# Omnidirectional step-climbing transport base

**Who and why**
- Laboratories and small factories want one low vehicle that moves in any direction between benches and crosses the single steps found in older buildings.
- Each customer adds a different load frame, so every base is built to order.

**What it must do**
- Carry 15 kg at 2 km/h in any direction on level floor.
- Climb one 60 mm step with the full load. It may line itself up with the step first.
- Change from normal travel to climbing in under 1 s, without stopping.
- Run for 2 hours on its own battery.
- Keep all its wheels loaded on uneven floors.

**Limits**
- Width: 750 mm at most in any working position, for doorways.
- Length: 800 mm at most, for lifts.
- Height: 500 mm at most, to pass under benches.
- Mass: 50 kg at most without load, for two people to lift.
- Environment: dry indoor floors with ordinary dust.

**Interfaces**
- Customers' load frames are fixed from above with M5 screws and slot-6 nuts, along at least 500 mm.

**Safety**
- Latching emergency stop to ISO 13850, reached from above.
- With the power off, the base must not run away on a ramp.

**Business**
- Five a year, nearly all with small changes.
- Build cost: about €15,000 each, with very little spent on tooling.

**Making it**
- We are a small machine builder with sawing, turning, milling, welding, 3D printing, assembly and wiring in house.
- Local firms do sheet metal, castings, mouldings, gears, springs, grinding, coating and circuit boards. Drives and standard parts come from catalogues.

---

## What a 60 mm step demands

I allow 47 kg for the base. With 15 kg on top, each of four wheels carries 62 × 9.81 / 4 = 152 N.

A plain wheel climbs by grip only while the edge meets it low down. With friction of 0.6 the radius must be 60 / (1 − cos 31°) = 420 mm, which breaks the 500 mm height limit. A small wheel needs something that reaches over the edge.

| Question | Chosen | Alternative | Why the alternative loses |
|---|---|---|---|
| Getting up the step | studded discs on both faces of each wheel, climbing sideways | lifting arms at both ends | two 100 mm arms on a 704 mm base exceed 800 mm |
| Presenting the studs | wheels that toe 0 to 25° | fixed 25° toe | sideways speed would still be cos 45° / cos 20° = 0.75 of the rim's, or 2.2 km/h, but on every sideways run the leading studs would come down on any foot in the way |
| Turning four wheels | one motor, shafts and belts | four steering motors | the wheels always move as mirror images, so three more drives only add cost |
| Wheel motors | on the frame, with jointed shafts | on the wheel carriers | a tail 178 mm inboard would sweep 75 mm, and its leads would flex |

With the wheels straight, a stud moves parallel to the riser and never gets over the edge. At 25° the leading studs stand 9 to 10 mm ahead of the disc's rim and come down on the step.

## A wheel that rolls and bites

Each 152 mm mecanum wheel has fifteen barrel rollers at 45°. On each face a disc 142 mm across carries twelve knurled studs on a 64 mm radius. With one side up on the step the base leans about 7°, and the smaller discs still clear the floor.

The wheel runs between two folded forks of 3.42 mm steel. Their arms start 82 mm above the floor, so they pass over a 60 mm step but meet an obstacle taller than 82 mm before the studs do.

## Toe and suspension at one corner

The kingpins stand 506 mm apart lengthwise and 406 mm across. Each turns in two ball bearings, one in each flat bar of a cross beam. If a stud pushes sideways with 152 N at step height, the upper bearing takes about 420 N, including the wheel's offset load. That puts 9.4 N m into the 10 mm kingpin at its upper pin hole, or roughly 195 MPa, so the kingpin is alloy steel.

Two folded plates on the kingpin hold four linear ball bushes. Two 10 mm shafts slide in these with the wheel carrier. Travel is 36 mm up and 13.7 mm down. Two springs of about 3.5 N/mm, compressed 15.5 mm, carry 109 N at each corner, close to the laden weight above them.

## Torque, from motor to floor

| Axis | Needed | Available |
|---|---|---|
| Wheel, climbing | 152 N × 0.064 m = 9.7 N m | 14.6 N m at the current limit; about 12 N m in the worst phase of the joints at full droop |
| Wheel, cruising | 70 rpm for 2 km/h forwards and sideways, 99 rpm on the diagonal | 222 rpm × 18/40 = 100 rpm, at 2.23 N m × 40/18 × 0.94 = 4.7 N m rated |
| Kingpin, toeing | about 0.7 N m of spline friction, plus rolling | 1.4 N m × 24 × 0.25 / 4 = 2.1 N m |

The wheel's centre lies 37 mm from its kingpin, so it rolls round the pin instead of twisting on the spot. The 1.4 N m left over pushes it with 38 N.

At the current limit the gearhead gives 7.0 N m, against its short-time rating of 12. An 18:40 toothed belt brings the drive down to a stub shaft. From there a ball spline with two universal joints reaches the axle. Between the toe stops and the ends of the suspension this shaft changes length by 24.5 mm, so I buy a 25 mm stroke. The joints bend to 33° at most, and they allow 40°.

The toe motor turns four worms. At 150 rpm and 24:1, 25° takes 0.67 s. The worm's lead angle is only 4.5°, so it should hold the toe without a brake. The lower guide plates stop on the end plates 2° outside the working range.

## A frame that takes changes

Slotted aluminium profile needs no tooling and lets each customer's parts move along it. Two 25 × 40 mm main rails and two 25 × 25 mm top rails join the cross beams. The top rails offer the slot that customers need. Posts and centre plates end 74 mm above the floor, and the battery tray stays 3 mm higher.

At five a year I choose sawing, laser cutting, turning and printing. Only the roller tread has a mould, because a base needs sixty.

| Pieces | Material | Process and what it asks |
|---|---|---|
| Rails, posts | aluminium 6063-T6 | sawn profile; rails drilled in jigs |
| Lower cross-beam bars | stainless 304 | laser-cut; bearing seats and screw holes milled in one set-up |
| Upper cross-beam bars | steel 42CrMo4, quenched and tempered | laser-cut and ground to thickness; seats and holes milled as in the lower bars; blackened |
| Forks, guide plates, hangers | steel S355 | laser-cut and folded; inside radius of one thickness |
| Top plates, tray, deck | steel DC01 | laser-cut, folded where needed, painted |
| Centre, motor and end plates | aluminium 6061-T6 | milled |
| Kingpins, wheel axles, stub and toe shafts | steel 42CrMo4 | turned or faced, then ground |
| Worm; worm wheel | steel C45; phosphor bronze | threaded; hobbed |
| Roller core and tread | brass; TPU | turned; moulded over the core |
| Gear plates, nose guards | PETG | printed; bush seats reamed in the gear plates |
| Belt rollers | acetal | turned |

## Bought parts, power and leads

I buy motors, bearings, belts, pulleys, joints, splines, linear bushes and switches. The 25.6 V, 15 Ah battery holds 384 Wh. All five motors at their limits draw 46 A, under the 50 A fuse and the battery's 60 A.

Every motor sits on the frame, so no lead crosses a moving joint. Clips on the rails hold the leads of the motors and the stop button. The stop button drops the motor relays, and another set of relays shorts the wheel motors.

## Assembly and service

1. Screw the inner posts to the main rails and set in both drives, which are built on the bench.
2. Fit the lower bars, whose screws hold the outer posts and the drives, then the toe shafts, belts and motor. Close the front right cable clip on its leads before the short belt covers its screw.
3. Build the four swivels, and close the beams with the top frame.
4. Push each sprung wheel carrier up through its bushes and fit its top plate.
5. Fit the electronics, battery and stop button, then run the other leads.

Four screws release the battery tray downward. The wheel belts are tightened from between the posts.

## Check against the brief

- **Load, 15 kg:** met with the load centred; 150 N at mid-span of one top rail gives 13 MPa, against a yield of at least 170. At ride height the upper bars see 15.5 / 51.5 of the landing stress given below, or 63 MPa of 650. High or offset loads are to be tested.
- **Speed, 2 km/h:** met forwards and sideways with the wheels straight, at 70 rpm of 100. On the diagonal, where only two wheels drive, 70 × √2 = 99 rpm are needed. Gearheads of 43:1 would give 72 rpm there, or 1.5 km/h, so I use 31:1: that gives 100 rpm, and leaves 12 N m for climbing in the worst phase of the joints. Squashed treads, slip or a low battery can use up that 1 %, so the diagonal isn't shown yet. It is to be tested laden; if it falls short, the belt ratio must change and the climbing torque be worked out anew. A base at the 50 kg limit needs 65 × 9.81 / 4 × 0.064 = 10.2 N m, and its trailing pair more, because the lean shifts weight on to it; this margin is to be tested.
- **60 mm step:** to be tested with both pairs. The leading wheels have the torque. The trailing pair meets the step with its inner faces, and the inner forks reach down to 54 mm; with plain faces they would strike the riser. So every wheel has a second studded disc, on its inner face. At step height and full toe its studs reach 42 × cos 25° + 62 × sin 25° = 64 mm from the wheel's centre toward the riser, and the fork only 38 × cos 25° + 15 × sin 25° = 41 mm, so the studs meet the step first. A landing that uses up the suspension travel would bring upper bars of stainless 304 to about their yield of 210 MPa, so they are of 42CrMo4 with at least 650 MPa; the landing load is still to be measured. The top plates come within 1.6 mm of these bars at full droop, which leaves no height for thicker ones. The base climbs sideways only.
- **Change in under 1 s:** 0.67 s at rated speed; starting and stopping to be tested, and so is toeing while the base travels.
- **2 hours:** 2.5 hours at an estimated mean of 150 W without the brakes, which may draw 384 / 2 − 150 = 42 W between them; to be tested.
- **Wheels loaded:** met at rest for a wheel that sinks up to 13.7 mm from ride height, where its springs still press with 2 × 3.5 × 1.8 = 13 N. There are no dampers, so contact while driving is to be tested; if wheels hop, dampers must be added.
- **Width, 750 mm:** met, 674 mm at full toe.
- **Length, 800 mm:** met, 724 mm at full toe.
- **Height, 500 mm:** met, 414 mm at ride height and 428 mm with the springs extended.
- **Mass, 50 kg:** 47 kg estimated, of which the second discs, at about 0.5 kg each with their studs, are 2 kg. That leaves 3 kg for the brakes and covers; to be weighed.
- **Dry floors and dust:** to be tested; the belts are open and the ball bearings have only shields. Guarding is missed: covers must keep fingers out of the belts, and their shape round the motors, leads and belt tensioners has to be worked out.
- **Load fixing, 500 mm:** met, 642 mm clear of the stop plate. The kingpins stand 79 mm above the rails, so wide loads need spacers.
- **Emergency stop:** latching and on top; assessment to ISO 13850 still to be done.
- **Power off on a ramp:** missed. The shorted motors should let the base only creep, which is to be tested, but it has no parking brake and must be chocked. The wheel motors need spring-applied brakes that close without power; their torque, length and current have to be worked out.
- **Cost, €15,000:** not costed; all parts and hours must be priced before release. The single toe motor, the profile frame and the single mould serve it.

The model that follows does not yet contain the brakes and the belt covers. Both must be built, and they and all else that this list leaves to be tested must pass, before any base is released.

At full toe the universal joints also make wheel speed swing by up to about 16 % either way at ride height, and 22 % at full droop. Whether the wheels then slip against each other in the climb stays open; if they do, the controller must even out their speeds.

design.py (build123d, millimetres) builds the pieces and their assembly, and ends with product, the parts list, where each made piece names the folder of its shop programs. Part 1 of 4:

FILE: design.py
"""Mecanum transport base with variable toe. It is laid out with its front at -x and its left side at -y, at full toe and ride
height, and then stood with its front to the viewer (STAND)."""
import math
from collections import defaultdict
from contextlib import contextmanager
from functools import cache

from build123d import *


# Stock sheet and threads
THIN, LIGHT, SHEET, HEAVY, STOUT = 1.52, 1.9, 2.28, 3.04, 3.42
PITCH = {3: 0.5, 4: 0.7, 5: 0.8, 6: 1}
CLEAR = {3: 3.4, 4: 4.5, 5: 5.5, 6: 6.6}
EDGE, SLIP_FIT = 0.4, 0.02  # lead-in chamfer of turned pieces and seats; what comes off a shaft that is to slide in
EDGE_BREAK, END_BREAK = 0.3, 0.2  # on pieces too long to tumble: milled round the flat bars, and brushed on the rails' sawn ends
SHAFT, SHAFT_BORE = 10, 10.02  # ground shafting, and the reamed bore of a hub that is pinned on it

# Axes
KING_X, KING_Y = 253, 203  # kingpins, from the middle
TRAIL, SCRUB = 27, 26  # the wheel's centre from its kingpin: toward the middle, and outward
TOE, TOE_OVERRUN = 25, 2  # the hard stops lie so far outside the working range
WHEEL_D = 152
AXLE_Z = WHEEL_D / 2

# Mecanum wheel, about its axle Z, which points outward
ROLLERS, ROLLER_ANGLE = 15, 45
ROLLER_D, ROLLER_L = 18, 43
ROLLER_R = (WHEEL_D - ROLLER_D) / 2
CORE_D, CORE_BORE, CORE_L = 8, 5.2, 44.6
PIN_D, PIN_L = 5, 45  # roller axle, between the tabs
HUB_D, HUB_W, HUB_WAIST, HUB_WAIST_W = 54, 47, 30, 16
SPIGOT_D, NOSE_D, HUB_L = 20, 15, 66.6
HUB_SCREWS, HUB_PCD = 6, 46
WEB_R, PETAL_W, PETAL_ROOT, STEM_SWEEP, STEM_FILL = 54, 11, 1.5, 10.5, 5
CAP_D = 56
DISC_D, STUDS, STUD_R = 142, 12, 64  # disc and studs clear the floor with one side of the robot up on the step
STUD_D, STUD_L, STUD_FLATS, STUD_BASE_L, STUD_NECK, STUD_NECK_L = 11, 12, 12, 3, 9.5, 2
WINDOW_R, WINDOW_L, WINDOW_W, TAB_D = 56, 11, 16, 13
PAIR_R, PAIR_ANGLE, PAIR_D = 60, 3, 3
SPOKE_HOLE_R, SPOKE_HOLE_D, SPACER_D = 35, 5, 84
PLATE_V = HUB_W / 2
DISC_V = PLATE_V + SHEET + THIN
CAP_V = DISC_V + HEAVY

# Ball bearings with a flange: outside, width, flange, flange thickness, inner ring's shoulder; all on a 10 shaft
F6200, F6900, F6800 = (30, 9, 33, 1.5, 16.4), (22, 6, 25, 1.5, 13.8), (19, 5, 21, 1, 12.9)
WHEEL_SEAT, SMALL_SEAT, MOTOR_END_SEAT = (size[0] - 0.01 for size in (F6200, F6900, F6800))  # bored for a press fit
INNER_STUB_SEAT, OUTER_STUB_SEAT = (size[0] + SLIP_FIT for size in (F6800, F6900))  # a stub shaft slides into these with its bearings on

# Carrier: X along the wheel, Y along the axle, origin on the floor under the wheel's centre
CARRIER_L, CARRIER_W, CARRIER_Z, LIP = 215, 106, 171.5, 10
FORK_V, FORK_OUT = HUB_L / 2 + F6200[3], 57
FORK_TOP_L, FORK_W, FORK_WAIST, FORK_TAPER, FORK_FLANGE_V = 168, 92, 82, (6, 30), 22
FORK_SHOULDER_Z, FORK_KNEE_Z, FORK_ANKLE_Z, FORK_EYE_R = 156, 130, 103, 22
ARM_Z, ARM_H, ARM_ROOT, ARM_ANGLE, ARM_END, ARM_HOLE = 82, 17, 48, 80, 108, 101
FORK_SCREWS = [(u, v) for u in (-70, 70) for v in (30, 45)]
FORK_SLOT_U, FORK_SLOT_V, FORK_SLOT_L = 55, 37, 8
FORK_MARKS = [(-22, 93), (-22, 88), (22, 93), (22, 88)]
FORK_MARK_D, FORK_SLOPE_MARK, FORK_TOP_MARKS = 2.5, 10, (150, 158)
GUIDE_U = 78
GUIDE_Z, GUIDE_L = 165, 172
FOOT_D, FOOT_T, FOOT_BOSS, FOOT_H, FOOT_SCREW_V = 38, 6, 25, 22.5, 15
CLAMP_U, CLAMP_Z, CLAMP_SEAT, SLIT = 8.2, 14, 3.5, 1.5
TOP_L, TOP_W, TOP_Z, TOP_OUTER_LIP, TOP_INNER_LIP = 177, 93, 331.5, 16, 8
TOP_HOLE_D, TOP_LIP_HOLE_U = 20, 47
HOLDER_H, HOLDER_T, HOLDER_D, HOLDER_SCREW_V, HOLDER_CLAMP = 12, 5, 20, 16, (8.5, 8.5)
BUFFER_D, BUFFER_H = 18, 5
SEAT_D, SEAT_H, SEAT_NOTCH_D = 27, 8, 8  # the rubber that centres a spring and ends its travel

# Swivel, in the carrier's frame
GUIDE_PLATE_L, GUIDE_PLATE_V, GUIDE_PLATE_SIDE = 186, 23, -19
STOP_LAND = (14, 32)  # where a guide plate's back edge meets the end plate, from the kingpin toward the worm
LOW_PLATE_Z, SLEEVE_L, SLEEVE_D = 245, 44.2, 24.8
HIGH_PLATE_Z = LOW_PLATE_Z + SHEET + SLEEVE_L
BUSH_D, BUSH_L, BUSH_BORE, BUSH_PLAY = 19, 29, 19.03, 0.3  # high-load linear ball bush for a 10 shaft
BUSH_FLANGE, BUSH_T, BUSH_LIP, BUSH_LIP_D, BUSH_PCD, BUSH_SEAT = 30, 7, 1, 13, 29, 2.9
TIE_RODS, TIE_D, TIE_THREAD_L, TIE_HOLE_D = [(54, 11), (-19, 4)], 8, 12, 6.3
KINGPIN_L, KING_TOP_D, KING_SPACER_D, KING_SPACER_L = 186, 9.8, 13.5, 10
KING_HUB_D, KING_HUB_T, KING_BOSS_D, KING_HUB_H, KING_HUB_PCD, KING_PIN_DROP = 36, 5, 20, 10.6, 28, 7
SPRING_D, SPRING_WIRE, SPRING_COILS, SPRING_FREE = 34, 2.7, 5, 76
SPRING_Z = CARRIER_Z + FOOT_T
SPRING_L = LOW_PLATE_Z - BUSH_T - SPRING_Z
BUMP = LOW_PLATE_Z - BUSH_T - CARRIER_Z - FOOT_H - SEAT_H
DROOP = TOP_Z - HOLDER_H - HIGH_PLATE_Z - SHEET - BUSH_T - BUFFER_H

# Frame of slotted profile, slot 6
PROFILE_W, PROFILE_H, SLOT_OFFSET = 25, 40, 7.5
SLOT_W, SLOT_LIP, SLOT_ROOM, SLOT_DEPTH, SLOT_FLOOR = 6.2, 1.6, 11, 6.2, 6.4
CORNER_HOLE_D, CORNER_HOLE_IN, CORE_HOLE_D, CAVITY = 3.8, 3.5, 4.2, 9
RAIL_L, RAIL_Y, RAIL_TOP = 592, 71.5, 228
RAIL_Z = RAIL_TOP - PROFILE_H / 2
POST_X, POST_L, POST_CAP_T = (KING_X, 181), 112, 2
SADDLE_W, SADDLE_DEPTH = 40, 12.5  # clears the wheel motor
TOP_RAIL_L, TOP_RAIL_Y = 704, 19.5
END_CAP_T, RAIL_END_HOLE = 5, 8
CORNER_L, CORNER_T, CORNER_SCREW = 60, 6, 40

# Cross beam
BAR_W, BAR_T, BAR_PAD, BAR_END, BAR_PAD_CUT = 32, 4.76, 44, 23, 9
BAR_HOLES_Y, BAR_HOLE_X, BAR_HOLE_D = (45, 65, 110, 130), 8, 4.5
LOWER_BAR_HOLES_Y = BAR_HOLES_Y[2:]
BEAM_H = 72.5
TOE_Z = RAIL_TOP + BAR_T + BEAM_H / 2
UPPER_BAR_Z = RAIL_TOP + BAR_T + BEAM_H
BEAM_TOP = UPPER_BAR_Z + BAR_T
BAR_SCREW_X = 8
SENSOR_D, SENSOR_H, SENSOR_SCREW_X, SENSOR_EAR, MAGNET_D, MAGNET_H = 22, 10, 16, 4, 9, 4  # toe sensor under one kingpin

# Worm unit: origin on the kingpin at the worm's height, X toward the worm, Y outward
WORM_MODULE, WORM_TEETH, WORM_PD, WORM_FACE = 1.25, 24, 16, 12
WORM_X = (WORM_PD + WORM_MODULE * WORM_TEETH) / 2
WORM_LEAD = math.pi * WORM_MODULE
WORM_HELIX = math.degrees(math.atan(WORM_MODULE / WORM_PD))
WORM_BACKLASH = 0.25
WORM_THREAD_L, WORM_NECK_D, WORM_PIN_IN, JOURNAL_D = 26, 12.6, 6, 8
WHEEL_HUB_L = 10
END_PLATE_X, END_PLATE_Y, END_PLATE_T, END_SCREW_X = (-11, 54), -34, 9.5, (-6.5, 6.5)
END_PIN_X = (0, 12.5)  # two pins in each bar fix the worm's centre distance and hold the end plate square against its thrust
BRACKET_X, BRACKET_Y, BRACKET_H, BRACKET_FEET, BRACKET_SCREW_X, BRACKET_SCREW_Z = (-20, 34.5), 21, 20, (3, 53), (-2, 47), 5
SMALL_BUSH, LARGE_BUSH = (8.04, 12, 8, 16, 2), (10.04, 16, 10, 22, 3)  # sintered: bore, outside, length, flange, its thickness
BUSH_OVERSIZE = 0.03  # a sintered bush is sold oversize for an H7 bore; in a printed plate the bore is reamed as much under
THRUST_WASHER, WORM_PLAY = (16, 8.1, 1.5), 0.15  # the end plate takes the worm's thrust both ways; the bracket only steadies the shaft
WORM_FROM, WORM_TO = END_PLATE_Y + SMALL_BUSH[4] + WORM_PLAY, BRACKET_Y - SMALL_BUSH[4] - 0.6
JOURNAL_FROM, JOURNAL_TO = END_PLATE_Y - END_PLATE_T - THRUST_WASHER[2] - WORM_PLAY, 27

# Gear plate and the spur gears that join the two toe shafts of a beam
GEAR_PLATE_L, GEAR_PLATE_T, GEAR_PLATE_HOLE, GEAR_PLATE_RELIEF = 96, 10, (39, 28), (26, 0.6)
GEAR_MODULE, GEAR_TEETH, IDLER_TEETH, GEAR_BACKLASH = 1, 40, 18, 0.15
GEAR_FACE, GEAR_HUB_D, GEAR_L, GEAR_Y, GEAR_PIN, END_WASHER = 8, 24, 22, -7, 11, (16, 4.3, 1.2)
GEAR_HOLE_PCD = 17.5
LARGE_BUSH_Y = GEAR_Y + 0.4 + LARGE_BUSH[4]  # its flange is shut in between plate and gear
IDLER_L, IDLER_BORE = 9.8, 6.03
IDLER_DROP = math.sqrt((GEAR_MODULE * (GEAR_TEETH + IDLER_TEETH) / 2) ** 2 - WORM_X ** 2)
LEFT_SHAFT_END, RIGHT_SHAFT_END = 9, GEAR_L - GEAR_Y - 0.2  # past the middle of the beam

# Toothed belts, 5 mm pitch, and the toe motor
BELT_PITCH, BELT_LAND, BELT_BACK = 5, 0.57, 1.17
PULLEY_FLANGE = 1
TOE_PULLEY, TOE_BELT_W, TOE_PULLEY_HUB = 15, 9, 8
TOE_HUB_Z = TOE_BELT_W / 2 + 1 + PULLEY_FLANGE + TOE_PULLEY_HUB / 2
LONG_BELT_Y, SHORT_BELT_Y, TOE_MOTOR_X = 16, 75, -67.5
TENSION_X, TENSION_Z, TENSION_D, TENSION_L = 183, 275, 16, 11.8  # with its rollers lifted, the long belt has 5 of slack
TENSION_W, TENSION_H, TENSION_WEB_Y, TENSION_SLOT = 30, 56, 7, 22
PANEL_X, PANEL_Z, PANEL_SCREW_X = (-100, 100), (RAIL_TOP - 25, 300), (-85, 0, 85)
PANEL_Y = RAIL_Y + PROFILE_W / 2 + HEAVY
SWITCH_X, SWITCH_D, SWITCH_BODY, SWITCH_STUD_X = 60, 22, (36, 26), 9
CHARGE_X, CHARGE_D, CHARGE_L, CHARGE_SCREWS = -10, 24, 24, [(-9.5, 12), (9.5, -12)]  # XLR, D flange
STOP_X, STOP_Y, STOP_PLATE, STOP_SCREW_X = 315, 60, (50, 78), 15  # the stop button stands beside the top rails, at their rear end

# Wheel drive
STUB_X, STUB_Z, MOTOR_X, MOTOR_Z = 206, 109, 147, 236
BELT_C = math.hypot(STUB_X - MOTOR_X, MOTOR_Z - STUB_Z)
MOTOR_PULLEY, STUB_PULLEY, DRIVE_BELT_W, DRIVE_BELT_Y = 18, 40, 15, 24.25
CENTRE_T, CENTRE_FRONT, CENTRE_Z, KEEL_R, CENTRE_HEAD_R, CENTRE_NECK = 12, 270, (85, 222), 35, 17, (196, 10)  # the keel stands below pulleys and belts
MOTOR_PLATE_Y, MOTOR_PLATE_T, MOTOR_PLATE_R = 36.5, 6, (22, 9, 19)
PILLARS = [(44, 12), (84, 7), (38, -42)]  # along and across the belt; all below the rail
PILLAR_D, PILLAR_SEAT, PILLAR_SPIGOT_L, PILLAR_WASHER = 12, 8, 5, (15, 5.3, 2)
JOCKEY, JOCKEY_SLOT = (58, -22.5), (-37, -18)  # the roller that tightens the belt; drawn back, it leaves 2.7 of slack
JOCKEY_D, JOCKEY_PIN_D, JOCKEY_FOOT_D, JOCKEY_FOOT_T, JOCKEY_PLAY = 20, 10, 15, 2, 0.5
MOTOR_D, MOTOR_BOSS, MOTOR_PCD, MOTOR_PILOT = 35, 22, 28, 20
MOTOR_NOSE_L, MOTOR_L, ENCODER_D, ENCODER_L = 24, 120, 25, 20
# Motor shafts: diameter, length, and the pulley's middle from the gearhead. Their keys, DIN 6885: width, length, depth in the shaft and in the hub
WHEEL_SHAFT, WHEEL_KEY = (10, 40, MOTOR_PLATE_Y + MOTOR_PLATE_T - DRIVE_BELT_Y), (3, 16, 1.8, 1.4)
TOE_SHAFT, TOE_KEY = (8, 20, PANEL_Y - SHORT_BELT_Y), (2, 10, 1.2, 1)
TOE_MOTOR_D, TOE_GEARBOX_L, TOE_MOTOR_L, TOE_ENCODER_L = 36, 39.5, 96.5, 14
HANGER_H, HANGER_L, HANGER_BOLT_Z, HANGER_SCREW_Y = 40, 34, (196, 212), 27
JOINT_D, JOINT_L, JOINT_HUB, JOINT_PIN, JOINT_EAR, JOINT_BLOCK = 19, 23, 12, 17, 7.5, 9.4  # half of a universal joint
INNER_JOINT_Y, OUTER_JOINT_V = 65, -66
STUB_FROM, STUB_PIN_Y, SHIM = 2, 11.5, (16, 10.1, 1)
SPIGOT_L = 11
DRIVE_SLEEVE_D, DRIVE_SLEEVE_L, SLIDER_L, BALL_D, BALL_PCD = 20, 52, 51, 3, 11  # telescopic ball spline
NOSE_W, NOSE_Z, NOSE_T, NOSE_WALL, NOSE_ROOF, NOSE_SOLE = 94, (76, 138), 9, 4, (40, 28), 30
NOSE_SCREW_Z = 119
NOSE_HOLES = [(0, 104, 7), (-38, 110, 6), (38, 110, 6), (-18, 130, 4), (18, 130, 4), (-18, 90, 4), (18, 90, 4)]

# Battery and control board
BATTERY_L, BATTERY_W, BATTERY_H, PAD_T, PAD_SQUEEZE = 200, 112, 105, 4, 1
DECK_L, DECK_SCREW_X, TRAY_SCREW_X, TRAY_FLANGE_L, TRAY_LIP = 204, 92, 60, 150, 25
DECK_Z = RAIL_TOP - PROFILE_H - THIN
BATTERY_Z = DECK_Z - PAD_T + PAD_SQUEEZE - BATTERY_H
BOARD_L, BOARD_W, BOARD_T, BOARD_LIFT = 180, 104, 1.6, 10
BOARD_SCREWS = [(x, y) for x in (-85, 0, 85) for y in (-47, 47)]
BOARD_Z = DECK_Z + BOARD_LIFT
LID_LIFT, LID_T = 40, 3
LID_Z = BOARD_Z + BOARD_T + LID_LIFT
MOTOR_PLUGS = {"front left": (-62, -45), "front right": (-62, 45), "rear left": (26, -45), "rear right": (26, 45), "toe": (-18, 45)}
ENCODER_PLUGS = {"front left": (-40, -46), "front right": (-40, 46), "rear left": (46, -46), "rear right": (46, 46), "toe": (-22, -46)}
SUPPLY_PLUG, STOP_PLUG, SENSOR_PLUG = (BOARD_L / 2, 0), (69, 46), (12, 46)
MAIN_OUTLET, CHARGE_OUTLET = (1, 36, 60), (-1, 44, 80)  # the battery's end, y, and height over its floor
FUSE_X, FUSE_W, FUSE_L, FUSE_EAR, FUSE_EAR_T = 118, 18, 44, 16, 3
STOP_CLIP_X = (120, 218)  # P-clips under a top rail hold the stop button's lead
CLIP_X = 115  # P-clips on the main rails hold the motors' leads

UP, DOWN = (0, 0, 1), (0, 0, -1)
BASE = (Align.CENTER, Align.CENTER, Align.MIN)
HANG = (Align.CENTER, Align.CENTER, Align.MAX)
SIDES = (-1, 1)


# ---------------------------------------------------------------- features

def polar(radius, angle, *z):
    return (radius * math.cos(math.radians(angle)), radius * math.sin(math.radians(angle)), *z)


def ring(pcd, count, start=0):
    return [polar(pcd / 2, start + 360 * k / count) for k in range(count)]


def facing(at, way, x=None):
    """The place at a point whose Z looks one way."""
    return Plane(origin=at, z_dir=way, x_dir=x).location


def hole(at, along, d, depth, **more):
    return dict(at=at, along=along, d=d, depth=depth, **more)


def tapped(at, along, m, depth, drilled=None):
    return hole(at, along, round(m - PITCH[m], 1), drilled or depth + 3 * PITCH[m], tap=m, tap_depth=depth)


def cross_hole(z, d, through, angle=0):
    return hole(polar(through / 2, angle, z), polar(-1, angle, 0), d, through + 1)


def drill(holes):
    """Cuts a table of holes into the piece in hand: drilled to a point, then tapped, reamed or countersunk."""
    for h in holes:
        r, depth = h.get("ream", h["d"]) / 2, h["depth"]
        wall = [(r, -depth), (0, -depth - 0.6 * r)] if not h.get("flat") else [(r, -depth), (0, -depth)]
        if "tap" in h:
            mouth = [(h["tap"] / 2, 0), (h["tap"] / 2, -h["tap_depth"]), (r, -h["tap_depth"])]
        elif "countersink" in h:
            mouth = [(h["countersink"] / 2, 0), (r, r - h["countersink"] / 2)]
        else:
            mouth = [(r, 0)]
        section = Face(Wire.make_polygon([(x, 0, z) for x, z in [(0, 0), *mouth, *wall]]))
        add(facing(h["at"], -Vector(h["along"])) * Solid.revolve(section, 360, Axis.Z), mode=Mode.SUBTRACT)


def lead_in(d, at, way=UP):
    """Chamfers the mouth of a seat in the piece in hand; the mouth looks one way."""
    add(facing(at, way) * Pos(0, 0, -EDGE) * Solid.make_cone(d / 2, d / 2 + EDGE, EDGE), mode=Mode.SUBTRACT)


def contour(steps, start=0, edge=EDGE):
    """The outside (r, z) of a turned piece from its steps (diameter, length), chamfered at both ends."""
    points, z = [], start
    for d, length in steps:
        points += [(d / 2, z), (d / 2, z + length)]
        z += length
    first, last = steps[0][0] / 2, steps[-1][0] / 2
    return [(first - edge, start), (first, start + edge), *points[1:-1], (last, z - edge), (last - edge, z)]


def spin(outside, bore=0):
    """Revolves a contour about Z into the piece in hand; a bore gets a lead-in at both mouths."""
    low, high, r, lead = outside[0][1], outside[-1][1], bore / 2, 0.3
    inside = [(r + lead, high), (r, high - lead), (r, low + lead), (r + lead, low)] if bore else [(0, high), (0, low)]
    revolve(Face(Wire.make_polygon([(x, 0, z) for x, z in [*outside, *inside]])), Axis.Z)


class Folded(BaseSketchObject):
    """The section of a folded sheet along its centre line, with an inside radius of one thickness."""

    def __init__(self, line, t):
        line = [Vector(p) for p in line]
        ways = [(b - a).normalized() for a, b in zip(line, line[1:])]
        pairs = list(zip([ways[0], *ways], [*ways, ways[-1]]))
        mitres = [Vector(*UP).cross(a + b) * (t / 2 / (1 + a.dot(b))) for a, b in pairs]
        face = Face(Wire.make_polygon([p + m for p, m in zip(line, mitres)] + [p - m for p, m in zip(line, mitres)][::-1]))
        for p, m, (a, b) in list(zip(line, mitres, pairs))[1:-1]:
            inward = m * math.copysign(1, a.cross(b).Z)
            for corner, radius in ((p + inward, t), (p - inward, 2 * t)):
                face = face.fillet_2d(radius, [face.vertices().sort_by_distance(corner)[0]])
        super().__init__(face if face.normal_at().Z > 0 else -face)


def round_wheels(wheels, out=0):
    """A closed line that runs counter-clockwise round circles (x, y, r), so far outside them; r < 0 presses it in."""
    runs = []
    for (x0, y0, r0), (x1, y1, r1) in zip(wheels, wheels[1:] + wheels[:1]):
        normal = Vector(polar(1, math.degrees(math.atan2(y1 - y0, x1 - x0) - math.acos((r0 - r1) / math.hypot(x1 - x0, y1 - y0)))))
        runs.append((Vector(x0, y0) + normal * (r0 + out), Vector(x1, y1) + normal * (r1 + out)))
    arcs = [Edge.make_tangent_arc(a[1], a[1] - a[0], b[0]) for a, b in zip(runs, runs[1:] + runs[:1])]
    return Wire([e for run, arc in zip(runs, arcs) for e in (Edge.make_line(*run), arc)])


def involute(module, teeth, backlash):
    """The face of a 20 degree gear, with a tooth on +X."""
    pitch = module * teeth / 2
    base, root, tip = pitch * math.cos(math.radians(20)), pitch - 1.25 * module, pitch + module
    roll = lambda r: math.degrees(math.tan(math.acos(base / r)) - math.acos(base / r))
    half = lambda r: 90 / teeth - math.degrees(backlash / 2 / pitch) + roll(pitch) - roll(max(r, base))
    foot, edges = max(base, root), []
    for a in [360 * k / teeth for k in range(teeth)]:
        for s in SIDES:
            edges.append(Edge.make_three_point_arc(*(polar(r, a + s * half(r)) for r in (foot, pitch + 0.1 * module, tip))))
            if root < base:
                edges.append(Edge.make_line(polar(root, a + s * half(root)), polar(foot, a + s * half(foot))))
        edges.append(Edge.make_three_point_arc(*(polar(tip, a + s * half(tip)) for s in (-1, 0, 1))))
        edges.append(Edge.make_three_point_arc(*(polar(root, b) for b in (a + half(root), a + 180 / teeth, a + 360 / teeth - half(root)))))
    face = Face(Wire.combine(edges)[0])
    return face if face.normal_at().Z > 0 else -face


def profile_section(height, cored=False):
    """Slotted profile, 25 wide: its outline, its round holes (x, y, d) and the size of its cavity."""
    w, h = PROFILE_W / 2, height / 2
    half_slot = [(SLOT_W / 2, 0), (SLOT_W / 2, SLOT_LIP), (SLOT_ROOM / 2, SLOT_LIP), (SLOT_ROOM / 2, SLOT_DEPTH - (SLOT_ROOM - SLOT_FLOOR) / 2), (SLOT_FLOOR / 2, SLOT_DEPTH)]
    slot = [(-a, d) for a, d in half_slot] + half_slot[::-1]
    rows = [0] if height == PROFILE_W else [-SLOT_OFFSET, SLOT_OFFSET]
    half = [(a, d - h) for a, d in slot] + [(w - EDGE, -h), (w, EDGE - h)] + [(w - d, y + a) for y in rows for a, d in slot] + [(w, h - EDGE), (w - EDGE, h)]
    holes = [(i * (w - CORNER_HOLE_IN), j * (h - CORNER_HOLE_IN), CORNER_HOLE_D) for i in SIDES for j in SIDES]
    cavity = (CAVITY, 6) if len(rows) > 1 else None if cored else (CAVITY, CAVITY)
    return half + [(-x, -y) for x, y in half], holes + [(0, y, CORE_HOLE_D) for y in rows if cored], cavity


def profile(shape, plane, length):
    outline, holes, cavity = shape
    with BuildSketch(plane) as section:
        Polygon(*outline, align=None)
        if cavity:
            Rectangle(*cavity, mode=Mode.SUBTRACT)
        for x, y, d in holes:
            with Locations((x, y)):
                Circle(d / 2, mode=Mode.SUBTRACT)
    extrude(section.sketch, amount=length)


# ---------------------------------------------------------------- mecanum wheel

def roller_radius(s):
    """The barrel that keeps the wheel round."""
    return WHEEL_D / 2 - math.hypot(ROLLER_R, s * math.sin(math.radians(ROLLER_ANGLE)))


@cache
def make_roller_tread():
    end = ROLLER_L / 2
    with BuildPart() as tread:
        with BuildSketch(Plane.XZ):
            with BuildLine():
                ThreePointArc((roller_radius(end), -end), (ROLLER_D / 2, 0), (roller_radius(end), end))
                Polyline((roller_radius(end), end), (CORE_D / 2, end), (CORE_D / 2, -end), (roller_radius(end), -end))
            make_face()
        revolve(axis=Axis.Z)
    return tread.part


ROLLER_CORE = contour([(CORE_D, CORE_L)], -CORE_L / 2, 0.3)


@cache
def make_roller_core():
    with BuildPart() as core:
        spin(ROLLER_CORE, CORE_BORE)  # knurled at both ends, to key the tread
    return core.part


ROLLER_AXLE = contour([(PIN_D, PIN_L)], -PIN_L / 2, 0.3)
ROLLER_AXLE_HOLES = [tapped((0, 0, s * PIN_L / 2), (0, 0, -s), 3, 7) for s in SIDES]


@cache
def make_roller_axle():
    with BuildPart() as axle:
        spin(ROLLER_AXLE)
        drill(ROLLER_AXLE_HOLES)
    return axle.part


HUB_HOLES = ring(HUB_PCD, HUB_SCREWS, 180 / HUB_SCREWS)
SPOKE_HOLES = ring(2 * SPOKE_HOLE_R, HUB_SCREWS)
DISC_SCREWS = SPOKE_HOLES[1::3]  # two of these holes take screws that tie the disc to the side plate


def side_plate_holes(hand):
    return [tapped((hand * x, y, PLATE_V + SHEET), DOWN, 4, SHEET + 1.5) for x, y in DISC_SCREWS]


@cache
def make_side_plate_a():
    """A web with one petal for each roller; the petal's tab stands square to the roller."""
    reach = PIN_L / 2 + SHEET / 2
    seat = Vector(polar(reach, 90 - ROLLER_ANGLE))
    knee = Vector(reach * math.sqrt(2) - PLATE_V - SHEET / 2, PLATE_V + SHEET / 2)
    tip = seat + Vector(polar(PETAL_W / 2, -ROLLER_ANGLE))
    tab, rim, fold = Pos(ROLLER_R, 0, 0) * Rot(-ROLLER_ANGLE, 0, 0), ROLLER_R + PETAL_W / 2, STEM_FILL + 2
    with BuildPart() as petal:
        with BuildSketch(Plane.YZ.offset(ROLLER_R)):
            Folded([(PETAL_ROOT, knee.Y), knee, tip], SHEET)
        extrude(amount=PETAL_W / 2, both=True)
        with BuildSketch(Plane(tab * Pos(0, 0, reach))):
            with Locations((0, PETAL_W / 2)):
                Rectangle(2 * PETAL_W, PETAL_W)
            Circle(PETAL_W / 2 - 0.1, mode=Mode.SUBTRACT)
            Circle(CLEAR[3] / 2)
        extrude(amount=SHEET, both=True, mode=Mode.SUBTRACT)
        with BuildSketch(Plane.XY.offset(PLATE_V)) as stem:  # as wide as the petal; it sweeps back to the web, clear of the next roller's screw
            Polygon((WEB_R - 4, -STEM_SWEEP - 2.5), (rim - STEM_SWEEP, PETAL_ROOT - STEM_SWEEP), (rim, PETAL_ROOT), (rim, fold),
                    (rim - PETAL_W, fold), (rim - PETAL_W, STEM_FILL), (WEB_R - 4, STEM_FILL - 1), align=None)
            fillet(stem.vertices().sort_by_distance((rim - PETAL_W, STEM_FILL))[0], 2)
        extrude(amount=SHEET)
    with BuildPart() as plate:
        with BuildSketch(Plane.XY.offset(PLATE_V)):
            Circle(WEB_R)
            Circle(SPIGOT_D / 2 + 0.1, mode=Mode.SUBTRACT)
            with Locations(*HUB_HOLES):
                Circle(CLEAR[3] / 2, mode=Mode.SUBTRACT)
            with Locations(*(at for at in SPOKE_HOLES if at not in DISC_SCREWS)):
                Circle(SPOKE_HOLE_D / 2, mode=Mode.SUBTRACT)
        extrude(amount=SHEET)
        with PolarLocations(0, ROLLERS, 90):
            add(petal.part)
        drill(side_plate_holes(1))
    return plate.part


@cache
def make_side_plate_b():
    with BuildPart() as plate:
        add(mirror(make_side_plate_a(), Plane.YZ, mode=Mode.PRIVATE))
    return plate.part


HUB_HALF = [(NOSE_D, 1.5), (SPIGOT_D, (HUB_L - HUB_W) / 2 - 1.5), (HUB_D, (HUB_W - HUB_WAIST_W) / 2)]
WHEEL_HUB = contour([*HUB_HALF, (HUB_WAIST, HUB_WAIST_W), *HUB_HALF[::-1]], -HUB_L / 2)
WHEEL_HUB_HOLES = [cross_hole(0, 4, HUB_WAIST), *(tapped((x, y, s * PLATE_V), (0, 0, -s), 3, 8) for s in SIDES for x, y in HUB_HOLES)]


@cache
def make_wheel_hub():
    with BuildPart() as hub:
        spin(WHEEL_HUB, SHAFT_BORE)
        drill(WHEEL_HUB_HOLES)
    return hub.part


AXLE_FROM, AXLE_TO = OUTER_JOINT_V + JOINT_L - SPIGOT_L, HUB_L / 2 + F6200[1] + 1
WHEEL_AXLE = contour([(SHAFT, AXLE_TO - AXLE_FROM)], AXLE_FROM)
WHEEL_AXLE_HOLES = [cross_hole(0, 4, SHAFT), cross_hole(OUTER_JOINT_V + JOINT_PIN, 4, SHAFT)]


@cache
def make_wheel_axle():
    with BuildPart() as axle:
        spin(WHEEL_AXLE)
        drill(WHEEL_AXLE_HOLES)
    return axle.part


HUB_CAP_HOLES = [hole((x, y, SHEET), DOWN, CLEAR[3], SHEET + 1, countersink=6.72) for x, y in HUB_HOLES]


@cache
def make_hub_cap():
    with BuildPart() as cap:
        with BuildSketch():
            Circle(CAP_D / 2)
            Circle(SPIGOT_D / 2 + 0.1, mode=Mode.SUBTRACT)
        extrude(amount=SHEET)
        drill(HUB_CAP_HOLES)
    return cap.part


def hub_face(d):
    """A round plate with the holes of the hub and the web."""
    with BuildSketch() as face:
        Circle(d / 2)
        Circle(SPIGOT_D / 2 + 0.1, mode=Mode.SUBTRACT)
        with Locations(*HUB_HOLES):
            Circle(CLEAR[3] / 2, mode=Mode.SUBTRACT)
        with Locations(*SPOKE_HOLES):
            Circle(SPOKE_HOLE_D / 2, mode=Mode.SUBTRACT)
    return face.sketch


@cache
def make_disc_spacer():
    with BuildPart() as spacer:
        extrude(hub_face(SPACER_D), amount=THIN)
    return spacer.part


STUD_HOLES = [tapped((x, y, HEAVY), DOWN, 4, HEAVY + 1.5) for x, y in ring(2 * STUD_R, STUDS)]


@cache
def make_stud_disc():
    """Each stud stands on a tab that reaches into its window."""
    with BuildPart() as disc:
        with BuildSketch() as face:
            add(hub_face(DISC_D))
            with PolarLocations(WINDOW_R, STUDS):
                RectangleRounded(WINDOW_L, WINDOW_W, 0.8, mode=Mode.SUBTRACT)
            with PolarLocations(STUD_R, STUDS):
                Circle(TAB_D / 2)
            for s in SIDES:
                with PolarLocations(PAIR_R, STUDS, 180 / STUDS + s * PAIR_ANGLE):
                    Circle(PAIR_D / 2, mode=Mode.SUBTRACT)
        extrude(face.sketch, amount=HEAVY)
        drill(STUD_HOLES)
    return disc.part


GRIP_STUD = contour([(STUD_NECK, STUD_NECK_L), (STUD_D, STUD_L - STUD_BASE_L - STUD_NECK_L)], STUD_BASE_L)
STUD_BORE = hole((0, 0, STUD_L), DOWN, CLEAR[4], STUD_L, countersink=8.96)


@cache
def make_grip_stud():
    with BuildPart() as stud:
        with BuildSketch():
            RegularPolygon(STUD_FLATS / 2, 6, major_radius=False)
        extrude(amount=STUD_BASE_L)
        spin([(STUD_NECK / 2, STUD_BASE_L), *GRIP_STUD[2:]])  # knurled on its large diameter
        drill([STUD_BORE])
    return stud.part


# ---------------------------------------------------------------- carrier

FORK_TOP = CARRIER_Z - SHEET
FORK_HOLES = [tapped((u, v, FORK_TOP), DOWN, 3, STOUT + 1.5) for u, v in FORK_SCREWS]
FORK_HOLES += [hole((0, FORK_OUT, z), (0, -1, 0), FORK_MARK_D, STOUT + 1) for z in FORK_TOP_MARKS]


@cache
def make_fork():
    t = STOUT  # heavier than the carrier's other sheet, so that its arms bear a knock
    inner, outer, top = FORK_V + t / 2, FORK_OUT - t / 2, FORK_TOP - t / 2
    elbow = ARM_ROOT + (FORK_OUT - inner) / math.tan(math.radians(ARM_ANGLE))
    slope = Plane((0, inner, FORK_ANKLE_Z), (1, 0, 0), (0, FORK_ANKLE_Z - FORK_KNEE_Z, outer - inner))
    with BuildPart() as fork:
        with BuildSketch(Plane.YZ):
            Folded([(FORK_FLANGE_V, top), (outer, top), (outer, FORK_KNEE_Z), (inner, FORK_ANKLE_Z), (inner, AXLE_Z - FORK_EYE_R - 1)], t)
        extrude(amount=FORK_TOP_L / 2, both=True)
        with BuildSketch(Plane.XZ):
            with Locations((0, FORK_SHOULDER_Z)):
                Rectangle(FORK_TOP_L + 2, 20, align=(Align.CENTER, Align.MIN))
            for width, z in ((FORK_W, FORK_ANKLE_Z + 2), (FORK_WAIST, ARM_Z)):
                with Locations((0, z)):
                    Rectangle(width, FORK_SHOULDER_Z - z, align=(Align.CENTER, Align.MIN))
            with Locations((0, AXLE_Z)):
                Circle(FORK_EYE_R)
                Rectangle(2 * FORK_EYE_R, ARM_Z - AXLE_Z, align=(Align.CENTER, Align.MIN))
        extrude(amount=-2 * FORK_OUT, mode=Mode.INTERSECT)
        with BuildSketch(slope):  # the slope narrows, so that the studs pass it
            for s in SIDES:
                taper = [(FORK_WAIST / 2, -1), (FORK_W, -1), (FORK_W, FORK_TAPER[1]), (FORK_W / 2, FORK_TAPER[1]), (FORK_WAIST / 2, FORK_TAPER[0])]
                Polygon(*[(s * u, v) for u, v in taper][::s], align=None)
        extrude(amount=t, both=True, mode=Mode.SUBTRACT)
        with BuildSketch(Plane.XY.offset(FORK_TOP)):
            with Locations(*((s * FORK_SLOT_U, FORK_SLOT_V) for s in SIDES)):
                SlotCenterToCenter(FORK_SLOT_L, CLEAR[3], rotation=90)
        extrude(amount=-t, mode=Mode.SUBTRACT)
        with BuildSketch(Plane.XY.offset(ARM_Z)):
            Folded([(-ARM_END, FORK_OUT), (-elbow, FORK_OUT), (-ARM_ROOT, inner), (ARM_ROOT, inner), (elbow, FORK_OUT), (ARM_END, FORK_OUT)], t)
        extrude(amount=ARM_H)
        with BuildSketch(Plane.XZ):
            with Locations((0, AXLE_Z)):
                Circle(WHEEL_SEAT / 2)
            with Locations(*FORK_MARKS):
                Circle(FORK_MARK_D / 2)
            with Locations(*((s * ARM_HOLE, ARM_Z + ARM_H / 2) for s in SIDES)):
                Circle(CLEAR[4] / 2)
        extrude(amount=-2 * FORK_OUT, mode=Mode.SUBTRACT)
        lead_in(WHEEL_SEAT, (0, FORK_V, AXLE_Z), (0, -1, 0))
        with BuildSketch(slope):
            with Locations((0, FORK_SLOPE_MARK)):
                Circle(FORK_MARK_D / 2)
        extrude(amount=t, both=True, mode=Mode.SUBTRACT)
        drill(FORK_HOLES)
    return fork.part


@cache
def make_carrier_plate():
    end, top = (CARRIER_L - SHEET) / 2, CARRIER_Z - SHEET / 2
    with BuildPart() as plate:
        with BuildSketch(Plane.XZ):
            Folded([(-end, CARRIER_Z - LIP), (-end, top), (end, top), (end, CARRIER_Z - LIP)], SHEET)
        extrude(amount=CARRIER_W / 2, both=True)
        with BuildSketch(Plane.XY.offset(CARRIER_Z)):
            with Locations(*((u, s * v) for u, v in FORK_SCREWS for s in SIDES)):
                SlotCenterToCenter(4, CLEAR[3], rotation=90)
            with GridLocations(2 * GUIDE_U, 0, 2, 1):
                Circle(SHAFT / 2 + 0.2)
            with GridLocations(2 * GUIDE_U, 2 * FOOT_SCREW_V, 2, 2):
                Circle(CLEAR[4] / 2)
        extrude(amount=-SHEET, mode=Mode.SUBTRACT)
    return plate.part


SHAFT_FOOT = contour([(FOOT_D, FOOT_T), (FOOT_BOSS, FOOT_H - FOOT_T)])
FOOT_HOLES = [tapped((0, s * FOOT_SCREW_V, 0), UP, 4, FOOT_T + 1.5) for s in SIDES]
FOOT_CLAMP = [hole((CLAMP_U, FOOT_BOSS / 2, CLAMP_Z), (0, -1, 0), 7.5, FOOT_BOSS / 2 - CLAMP_SEAT, flat=True),
              hole((CLAMP_U, CLAMP_SEAT, CLAMP_Z), (0, -1, 0), CLEAR[4], CLAMP_SEAT, flat=True),
              tapped((CLAMP_U, 0, CLAMP_Z), (0, -1, 0), 4, FOOT_BOSS / 2)]


@cache
def make_shaft_foot():
    with BuildPart() as foot:
        spin(SHAFT_FOOT, SHAFT_BORE)
        drill(FOOT_HOLES + FOOT_CLAMP)
        Box(FOOT_D, SLIT, FOOT_H, align=(Align.MIN, Align.CENTER, Align.MIN), mode=Mode.SUBTRACT)
    return foot.part


GUIDE_SHAFT = contour([(SHAFT, GUIDE_L)], edge=0.8)


@cache
def make_guide_shaft():
    with BuildPart() as shaft:
        spin(GUIDE_SHAFT)
    return shaft.part


@cache
def make_spring():
    with BuildPart() as spring:
        Cylinder(SPRING_D / 2, SPRING_L, align=BASE)
        Cylinder(SPRING_D / 2 - SPRING_WIRE, SPRING_L, align=BASE, mode=Mode.SUBTRACT)
    return spring.part


@cache
def make_buffer():
    with BuildPart() as buffer:
        with BuildSketch():
            Circle(BUFFER_D / 2)
            Circle(SHAFT / 2 + 0.3, mode=Mode.SUBTRACT)
        extrude(amount=BUFFER_H)
    return buffer.part


@cache
def make_spring_seat():
    with BuildPart() as seat:
        with BuildSketch():
            Circle(SEAT_D / 2)
            Circle(SHAFT / 2 + 0.3, mode=Mode.SUBTRACT)
            with PolarLocations(BUSH_PCD / 2, 4, 45):  # leaves the bush's screws free
                Circle(SEAT_NOTCH_D / 2, mode=Mode.SUBTRACT)
        extrude(amount=SEAT_H)
    return seat.part


@cache
def make_top_plate_a():
    side, mid, top = (TOP_W - LIGHT) / 2, TOP_Z + LIGHT / 2, TOP_Z + LIGHT
    with BuildPart() as plate:
        with BuildSketch(Plane.YZ):
            Folded([(-side, top - TOP_INNER_LIP), (-side, mid), (side, mid), (side, top - TOP_OUTER_LIP)], LIGHT)
        extrude(amount=TOP_L / 2, both=True)
        with BuildSketch(Plane.XY.offset(TOP_Z)):
            with GridLocations(2 * GUIDE_U, 0, 2, 1):
                Circle(SHAFT / 2 + 0.2)
            with GridLocations(2 * GUIDE_U, 2 * HOLDER_SCREW_V, 2, 2):
                Circle(CLEAR[4] / 2)
            with Locations((TRAIL, -SCRUB)):
                Circle(TOP_HOLE_D / 2)
                with Locations((-16, 0), (16, 0), (-27, 6)):
                    Circle(CLEAR[3] / 2)
        extrude(amount=LIGHT, mode=Mode.SUBTRACT)
        with BuildSketch(Plane.XZ):
            with Locations(*((s * TOP_LIP_HOLE_U, top - 10) for s in SIDES)):
                Circle(2)
        extrude(amount=-TOP_W, mode=Mode.SUBTRACT)
    return plate.part


@cache
def make_top_plate_b():
    with BuildPart() as plate:
        add(mirror(make_top_plate_a(), Plane.YZ, mode=Mode.PRIVATE))
    return plate.part


# ---------------------------------------------------------------- swivel

BUSH_SCREWS = [(s * (GUIDE_U + x), y) for s in SIDES for x, y in ring(BUSH_PCD, 2, 135)]
# The flanges' screws are tapped straight into the sheet, three threads deep; spring and buffer press the flanges on, so nothing pulls on them.
GUIDE_PLATE_HOLES = [tapped((x, y, SHEET), DOWN, 4, SHEET + 1.5) for x, y in BUSH_SCREWS]
KING_HUB_SCREWS = ring(KING_HUB_PCD, 3, 90)


def stop_land(side, toe):
    """The ends of the edge that lies on the end plate at this toe. The left end plates stop full toe, the right ones zero."""
    return [Vector(TRAIL, -SCRUB) + Vector(side * x, END_PLATE_Y).rotate(Axis.Z, toe) for x in STOP_LAND[::side]]


@cache
def make_guide_plate_a():
    end, front = GUIDE_PLATE_L / 2, GUIDE_PLATE_V - SHEET / 2
    back = stop_land(-1, -TOE_OVERRUN) + stop_land(1, TOE + TOE_OVERRUN)
    with BuildPart() as plate:
        with BuildSketch(Plane.YZ):
            Folded([(GUIDE_PLATE_SIDE, SHEET / 2), (front, SHEET / 2), (front, LIP)], SHEET)
        extrude(amount=end, both=True)
        with BuildSketch():
            Polygon((-end, GUIDE_PLATE_SIDE), *((p.X, p.Y) for p in back), (end, GUIDE_PLATE_SIDE), align=None)
        extrude(amount=SHEET)
        with BuildSketch():
            with GridLocations(2 * GUIDE_U, 0, 2, 1):
                Circle(BUSH_D / 2 + 0.1)
            with Locations(*TIE_RODS):
                Circle(TIE_HOLE_D / 2)
            with Locations((TRAIL, -SCRUB)):
                Circle(SHAFT / 2 + 0.2)
                with Locations(*KING_HUB_SCREWS):
                    Circle(CLEAR[4] / 2)
        extrude(amount=SHEET, mode=Mode.SUBTRACT)
        drill(GUIDE_PLATE_HOLES)
    return plate.part


@cache
def make_guide_plate_b():
    with BuildPart() as plate:
        add(mirror(make_guide_plate_a(), Plane.YZ, mode=Mode.PRIVATE))
    return plate.part


# A bush lies between the lip of its flange and a rib in the middle of the sleeve
BUSH_SLEEVE, SLEEVE_RIB_D = contour([(SLEEVE_D, SLEEVE_L)]), 16
SLEEVE_DEPTH = BUSH_L + BUSH_PLAY - SHEET - BUSH_T + BUSH_LIP


@cache
def make_bush_sleeve():
    with BuildPart() as sleeve:
        spin(BUSH_SLEEVE)
        Hole(SLEEVE_RIB_D / 2)
        for z, way in ((0, DOWN), (SLEEVE_L, UP)):
            drill([hole((0, 0, z), -Vector(way), BUSH_BORE, SLEEVE_DEPTH, flat=True, countersink=BUSH_BORE + 0.6)])
    return sleeve.part


FLANGE_SCREWS = ring(BUSH_PCD, 4, 45)
FLANGE_HOLES = [hole((0, 0, 0), UP, BUSH_LIP_D, BUSH_T + 1), *(hole((x, y, 0), UP, CLEAR[4], BUSH_T + 1) for x, y in FLANGE_SCREWS)]
FLANGE_COUNTERBORES = [hole((x, y, BUSH_T), DOWN, 7.5, BUSH_T - BUSH_SEAT, flat=True) for x, y in FLANGE_SCREWS]


@cache
def make_bush_flange():
    with BuildPart() as flange:
        with BuildSketch():
            RectangleRounded(BUSH_FLANGE, BUSH_FLANGE, 1)
        extrude(amount=BUSH_T)
        drill([hole((0, 0, 0), UP, BUSH_BORE, BUSH_T - BUSH_LIP, flat=True), *FLANGE_HOLES, *FLANGE_COUNTERBORES])
        lead_in(BUSH_BORE, (0, 0, 0), DOWN)
    return flange.part


TIE_ROD = contour([(6, TIE_THREAD_L), (TIE_D, SLEEVE_L), (6, TIE_THREAD_L)], -TIE_THREAD_L, 0.7)


@cache
def make_tie_rod():
    with BuildPart() as rod:
        spin(TIE_ROD)  # M6 at both ends
    return rod.part


WORM_WHEEL_PIN = -(WORM_FACE + WHEEL_HUB_L) / 2
# It is tight in the lower bearing. The upper one, which only rocks, slides over the relieved top on to its seat.
KING_STEPS = [(SHAFT, HIGH_PLATE_Z - RAIL_TOP), (SHAFT - SLIP_FIT, BEAM_TOP - HIGH_PLATE_Z), (KING_TOP_D, RAIL_TOP + KINGPIN_L - BEAM_TOP)]
KINGPIN = contour(KING_STEPS, RAIL_TOP)
KINGPIN_HOLES = [cross_hole(z, 3, SHAFT) for z in (LOW_PLATE_Z - KING_PIN_DROP, TOE_Z + WORM_WHEEL_PIN, HIGH_PLATE_Z - KING_PIN_DROP)]
KINGPIN_HOLES += [tapped((0, 0, RAIL_TOP), UP, 3, 5.8, 7)]  # for the toe sensor's magnet


@cache
def make_kingpin():
    with BuildPart() as pin:
        spin(KINGPIN)
        drill(KINGPIN_HOLES)
    return pin.part


KING_HUB = contour([(KING_SPACER_D, 1), (KING_BOSS_D, KING_HUB_H - KING_HUB_T - 1), (KING_HUB_D, KING_HUB_T)], -KING_HUB_H)
KING_HUB_HOLES = [cross_hole(-KING_PIN_DROP, 3, KING_BOSS_D), *(tapped((x, y, 0), DOWN, 4, KING_HUB_T + 1.5) for x, y in KING_HUB_SCREWS)]


@cache
def make_kingpin_hub():
    with BuildPart() as hub:
        spin(KING_HUB, SHAFT_BORE)
        drill(KING_HUB_HOLES)
    return hub.part


KING_SPACER, KING_SPACER_BORE = contour([(KING_SPACER_D, KING_SPACER_L)], edge=0.2), 10.2


@cache
def make_kingpin_spacer():
    with BuildPart() as spacer:
        spin(KING_SPACER, KING_SPACER_BORE)
    return spacer.part


# ---------------------------------------------------------------- toe drive

WORM_WHEEL = contour([(KING_BOSS_D, WHEEL_HUB_L), (WORM_MODULE * (WORM_TEETH + 2), WORM_FACE)], -WHEEL_HUB_L - WORM_FACE / 2)
WORM_WHEEL_HOLES = [cross_hole(WORM_WHEEL_PIN, 3, KING_BOSS_D)]


@cache
def make_worm_wheel():
    twist = math.degrees(WORM_FACE * math.tan(math.radians(WORM_HELIX)) / (WORM_MODULE * WORM_TEETH / 2))
    teeth = Pos(0, 0, -WORM_FACE / 2) * Rot(0, 0, -twist / 2) * involute(WORM_MODULE, WORM_TEETH, WORM_BACKLASH)
    with BuildPart() as wheel:
        add(Solid.extrude_linear_with_rotation(teeth, (0, 0, 0), (0, 0, WORM_FACE), twist))
        with Locations((0, 0, -WORM_FACE / 2)):
            Cylinder(KING_BOSS_D / 2, WHEEL_HUB_L, align=HANG)
        Hole(SHAFT_BORE / 2)
        drill(WORM_WHEEL_HOLES)
    return wheel.part


WORM_TIP, WORM_ROOT = WORM_PD + 2 * WORM_MODULE, WORM_PD - 2.4 * WORM_MODULE
WORM_CREST_L = WORM_THREAD_L - (WORM_TIP - WORM_NECK_D)  # the thread runs out on a 45 degree cone at each end, which leaves no feather edge
WORM_NECK = contour([(WORM_NECK_D, WORM_TO - WORM_FROM)], WORM_FROM)
WORM_CONE = [(WORM_NECK_D / 2, WORM_THREAD_L / 2), (WORM_TIP / 2, WORM_CREST_L / 2)]
WORM = [*WORM_NECK[:2], *((r, -z) for r, z in WORM_CONE), *WORM_CONE[::-1], *WORM_NECK[2:]]
WORM_PIN = WORM_FROM + WORM_PIN_IN
WORM_HOLES = [cross_hole(WORM_PIN, 3, WORM_NECK_D)]


def worm_gap(d):
    """Width of the thread's groove at a diameter."""
    return WORM_LEAD / 2 + (d - WORM_PD) * math.tan(math.radians(20))


@cache
def make_worm():
    """Single start, right hand; a groove crosses +X at z = 0."""
    over = WORM_TIP + 0.4
    section = Face(Wire.make_polygon([(d / 2, 0, s * worm_gap(d) / 2) for d, s in ((WORM_ROOT, -1), (over, -1), (over, 1), (WORM_ROOT, 1))]))
    turn = Solid.sweep(section, Wire([Edge.make_helix(WORM_LEAD, WORM_LEAD, WORM_PD / 2)]), is_frenet=True)
    with BuildPart() as worm:
        spin(WORM, JOURNAL_D)
        for k in range(-4, 4):
            add(Pos(0, 0, k * WORM_LEAD) * turn, mode=Mode.SUBTRACT, clean=False)
        drill(WORM_HOLES)
    return worm.part


def toe_shaft(end):
    """Contour and holes of a toe shaft that runs outward along Z, from past the middle of the beam."""
    return (contour([(SHAFT, end + KING_Y + JOURNAL_FROM), (JOURNAL_D - SLIP_FIT, JOURNAL_TO - JOURNAL_FROM)], -end),
            [cross_hole(KING_Y + WORM_PIN, 3, JOURNAL_D)])


LEFT_TOE_SHAFT, LEFT_SHAFT_HOLES = toe_shaft(LEFT_SHAFT_END)
RIGHT_TOE_SHAFT, RIGHT_SHAFT_HOLES = toe_shaft(RIGHT_SHAFT_END)
LEFT_SHAFT_HOLES += [cross_hole(GEAR_PIN - GEAR_Y, 3, SHAFT)]
RIGHT_SHAFT_HOLES += [cross_hole(GEAR_Y - GEAR_PIN, 3, SHAFT), tapped((0, 0, -RIGHT_SHAFT_END), UP, 4, 5.8, 7.2)]
RIGHT_SHAFT_HOLES += [cross_hole(y + TOE_HUB_Z, 3, SHAFT) for y in (LONG_BELT_Y, SHORT_BELT_Y)]


@cache
def make_left_toe_shaft():
    with BuildPart() as shaft:
        spin(LEFT_TOE_SHAFT)
        drill(LEFT_SHAFT_HOLES)
    return shaft.part


@cache
def make_right_toe_shaft():
    with BuildPart() as shaft:
        spin(RIGHT_TOE_SHAFT)
        drill(RIGHT_SHAFT_HOLES)
    return shaft.part

TOE_GEAR = contour([(GEAR_MODULE * (GEAR_TEETH + 2), GEAR_FACE), (GEAR_HUB_D, GEAR_L - GEAR_FACE)])
TOE_GEAR_HOLES = [cross_hole(GEAR_PIN, 3, GEAR_HUB_D), *(hole((x, y, GEAR_L), DOWN, 3, 4) for x, y in ring(GEAR_HOLE_PCD, 2, 90))]


@cache
def make_toe_gear():
    with BuildPart() as gear:
        extrude(involute(GEAR_MODULE, GEAR_TEETH, GEAR_BACKLASH), amount=GEAR_FACE)
        Cylinder(GEAR_HUB_D / 2, GEAR_L, align=BASE)
        chamfer(gear.edges().group_by(Axis.Z)[-1], EDGE)
        Hole(SHAFT_BORE / 2)
        drill(TOE_GEAR_HOLES)
    return gear.part


IDLER_GEAR = contour([(GEAR_MODULE * (IDLER_TEETH + 2), IDLER_L)], edge=0.2)


@cache
def make_idler_gear():
    with BuildPart() as gear:
        extrude(involute(GEAR_MODULE, IDLER_TEETH, GEAR_BACKLASH), amount=IDLER_L)
        Hole(IDLER_BORE / 2)
    return gear.part


TENSION_ROLLER, TENSION_BORE = contour([(TENSION_D, TENSION_L)]), 6.1


@cache
def make_tension_roller():
    with BuildPart() as roller:
        spin(TENSION_ROLLER, TENSION_BORE)
    return roller.part


@cache
def make_tension_bracket():
    web, top = TENSION_WEB_Y + LIGHT / 2, BEAM_TOP - LIGHT / 2
    with BuildPart() as bracket:
        with BuildSketch(Plane.YZ):
            Folded([(web, BEAM_TOP - TENSION_H), (web, top), (TOP_RAIL_Y + PROFILE_W / 2, top)], LIGHT)
        extrude(amount=TENSION_W / 2, both=True)
        with BuildSketch(Plane.XZ):
            with Locations((0, TENSION_Z + 6)):
                SlotCenterToCenter(TENSION_SLOT, CLEAR[5], rotation=90)
        extrude(amount=-2 * web, mode=Mode.SUBTRACT)
        with BuildSketch(Plane.XY.offset(BEAM_TOP)):
            with Locations(*((s * BAR_SCREW_X, TOP_RAIL_Y) for s in SIDES)):
                Circle(CLEAR[5] / 2)
        extrude(amount=-LIGHT, mode=Mode.SUBTRACT)
    return bracket.part


END_PLATE_BACK = END_PLATE_Y - END_PLATE_T
END_SCREW_Y = END_PLATE_Y - END_PLATE_T / 2
BRACKET_SEAT = END_PLATE_Y - 4.5
END_FACE_HOLES = [hole((WORM_X, END_PLATE_BACK, 0), (0, 1, 0), 11.7, END_PLATE_T + 1, ream=SMALL_BUSH[1])]
for z in (-BRACKET_SCREW_Z, BRACKET_SCREW_Z):
    END_FACE_HOLES += [hole((BRACKET_SCREW_X[0], END_PLATE_BACK, z), (0, 1, 0), CLEAR[4], END_PLATE_T + 1),
                       hole((BRACKET_SCREW_X[0], END_PLATE_BACK, z), (0, 1, 0), 7.5, BRACKET_SEAT - END_PLATE_BACK, flat=True),
                       tapped((BRACKET_SCREW_X[1], END_PLATE_BACK, z), (0, 1, 0), 4, END_PLATE_T + 1.5)]
END_EDGE_HOLES = [tapped((x, END_SCREW_Y, s * BEAM_H / 2), (0, 0, -s), 4, 9) for x in END_SCREW_X for s in SIDES]
END_EDGE_HOLES += [hole((x, END_SCREW_Y, s * BEAM_H / 2), (0, 0, -s), 3, 9) for x in END_PIN_X for s in SIDES]


@cache
def make_end_plate():
    with BuildPart() as plate:
        with Locations((END_PLATE_X[0], END_PLATE_BACK, 0)):
            Box(END_PLATE_X[1] - END_PLATE_X[0], END_PLATE_T, BEAM_H, align=(Align.MIN, Align.MIN, Align.CENTER))
        drill(END_FACE_HOLES + END_EDGE_HOLES)
    return plate.part


WORM_BRACKET_HOLES = [hole((WORM_X, BRACKET_Y + LIGHT, 0), (0, -1, 0), 11.7, LIGHT + 2, ream=SMALL_BUSH[1])]


@cache
def make_worm_bracket():
    foot, end = END_PLATE_Y + LIGHT / 2, BRACKET_Y + LIGHT / 2
    with BuildPart() as bracket:
        with BuildSketch():
            Folded([(BRACKET_FEET[0], foot), (BRACKET_X[0], foot), (BRACKET_X[0], end), (BRACKET_X[1], end), (BRACKET_X[1], foot), (BRACKET_FEET[1], foot)], LIGHT)
        extrude(amount=BRACKET_H / 2, both=True)
        with BuildSketch(Plane.XZ.offset(-END_PLATE_Y)):
            with Locations(*((x, s * BRACKET_SCREW_Z) for x in BRACKET_SCREW_X for s in SIDES)):
                Circle(CLEAR[4] / 2)
        extrude(amount=-LIGHT, mode=Mode.SUBTRACT)
        drill(WORM_BRACKET_HOLES)
    return bracket.part


GEAR_PLATE_BORES = [hole((s * WORM_X, GEAR_PLATE_T / 2, 0), (0, -1, 0), 15.5, GEAR_PLATE_T + 1, ream=LARGE_BUSH[1] - BUSH_OVERSIZE) for s in SIDES]


@cache
def make_gear_plate():
    """Lies in XZ about the toe shafts' height; the gears run on its -Y face."""
    with BuildPart() as plate:
        with BuildSketch(Plane.XZ):
            RectangleRounded(GEAR_PLATE_L, BEAM_H + 2 * BAR_T, 2)
            with GridLocations(0, BEAM_H + 2 * BAR_T, 1, 2):
                Rectangle(BAR_W + 0.5, 2 * BAR_T, mode=Mode.SUBTRACT)
            with GridLocations(2 * GEAR_PLATE_HOLE[0], 2 * GEAR_PLATE_HOLE[1], 2, 2):
                Circle(2, mode=Mode.SUBTRACT)
            with Locations((0, -IDLER_DROP)):
                Circle(2.6, mode=Mode.SUBTRACT)
        extrude(amount=GEAR_PLATE_T / 2, both=True)
        with Locations((0, -GEAR_PLATE_T / 2, 0)):  # shallow band across the gear side
            Box(GEAR_PLATE_L, 2 * GEAR_PLATE_RELIEF[1], GEAR_PLATE_RELIEF[0] - 4, mode=Mode.SUBTRACT)
        with BuildSketch(Plane.XZ.offset(-GEAR_PLATE_T / 2)):  # trap for the idler's nut
            with Locations((0, -IDLER_DROP)):
                RegularPolygon(4.15, 6, major_radius=False)
        extrude(amount=6, mode=Mode.SUBTRACT)
        drill(GEAR_PLATE_BORES)
        drill([hole((s * WORM_X, -GEAR_PLATE_T / 2, 0), (0, 1, 0), LARGE_BUSH[3] + 0.6, GEAR_PLATE_T / 2 + LARGE_BUSH_Y, flat=True) for s in SIDES])
        drill([hole((i * BAR_SCREW_X, 0, j * BEAM_H / 2), (0, 0, -j), 5, 9, flat=True) for i in SIDES for j in SIDES])  # heat-set inserts
    return plate.part


# ---------------------------------------------------------------- frame

def bar_holes(places, d):
    return [hole((x, y, BAR_T), DOWN, d, BAR_T + 1) for x, y in places]


BAR_SEATS = [(0, s * KING_Y) for s in SIDES]
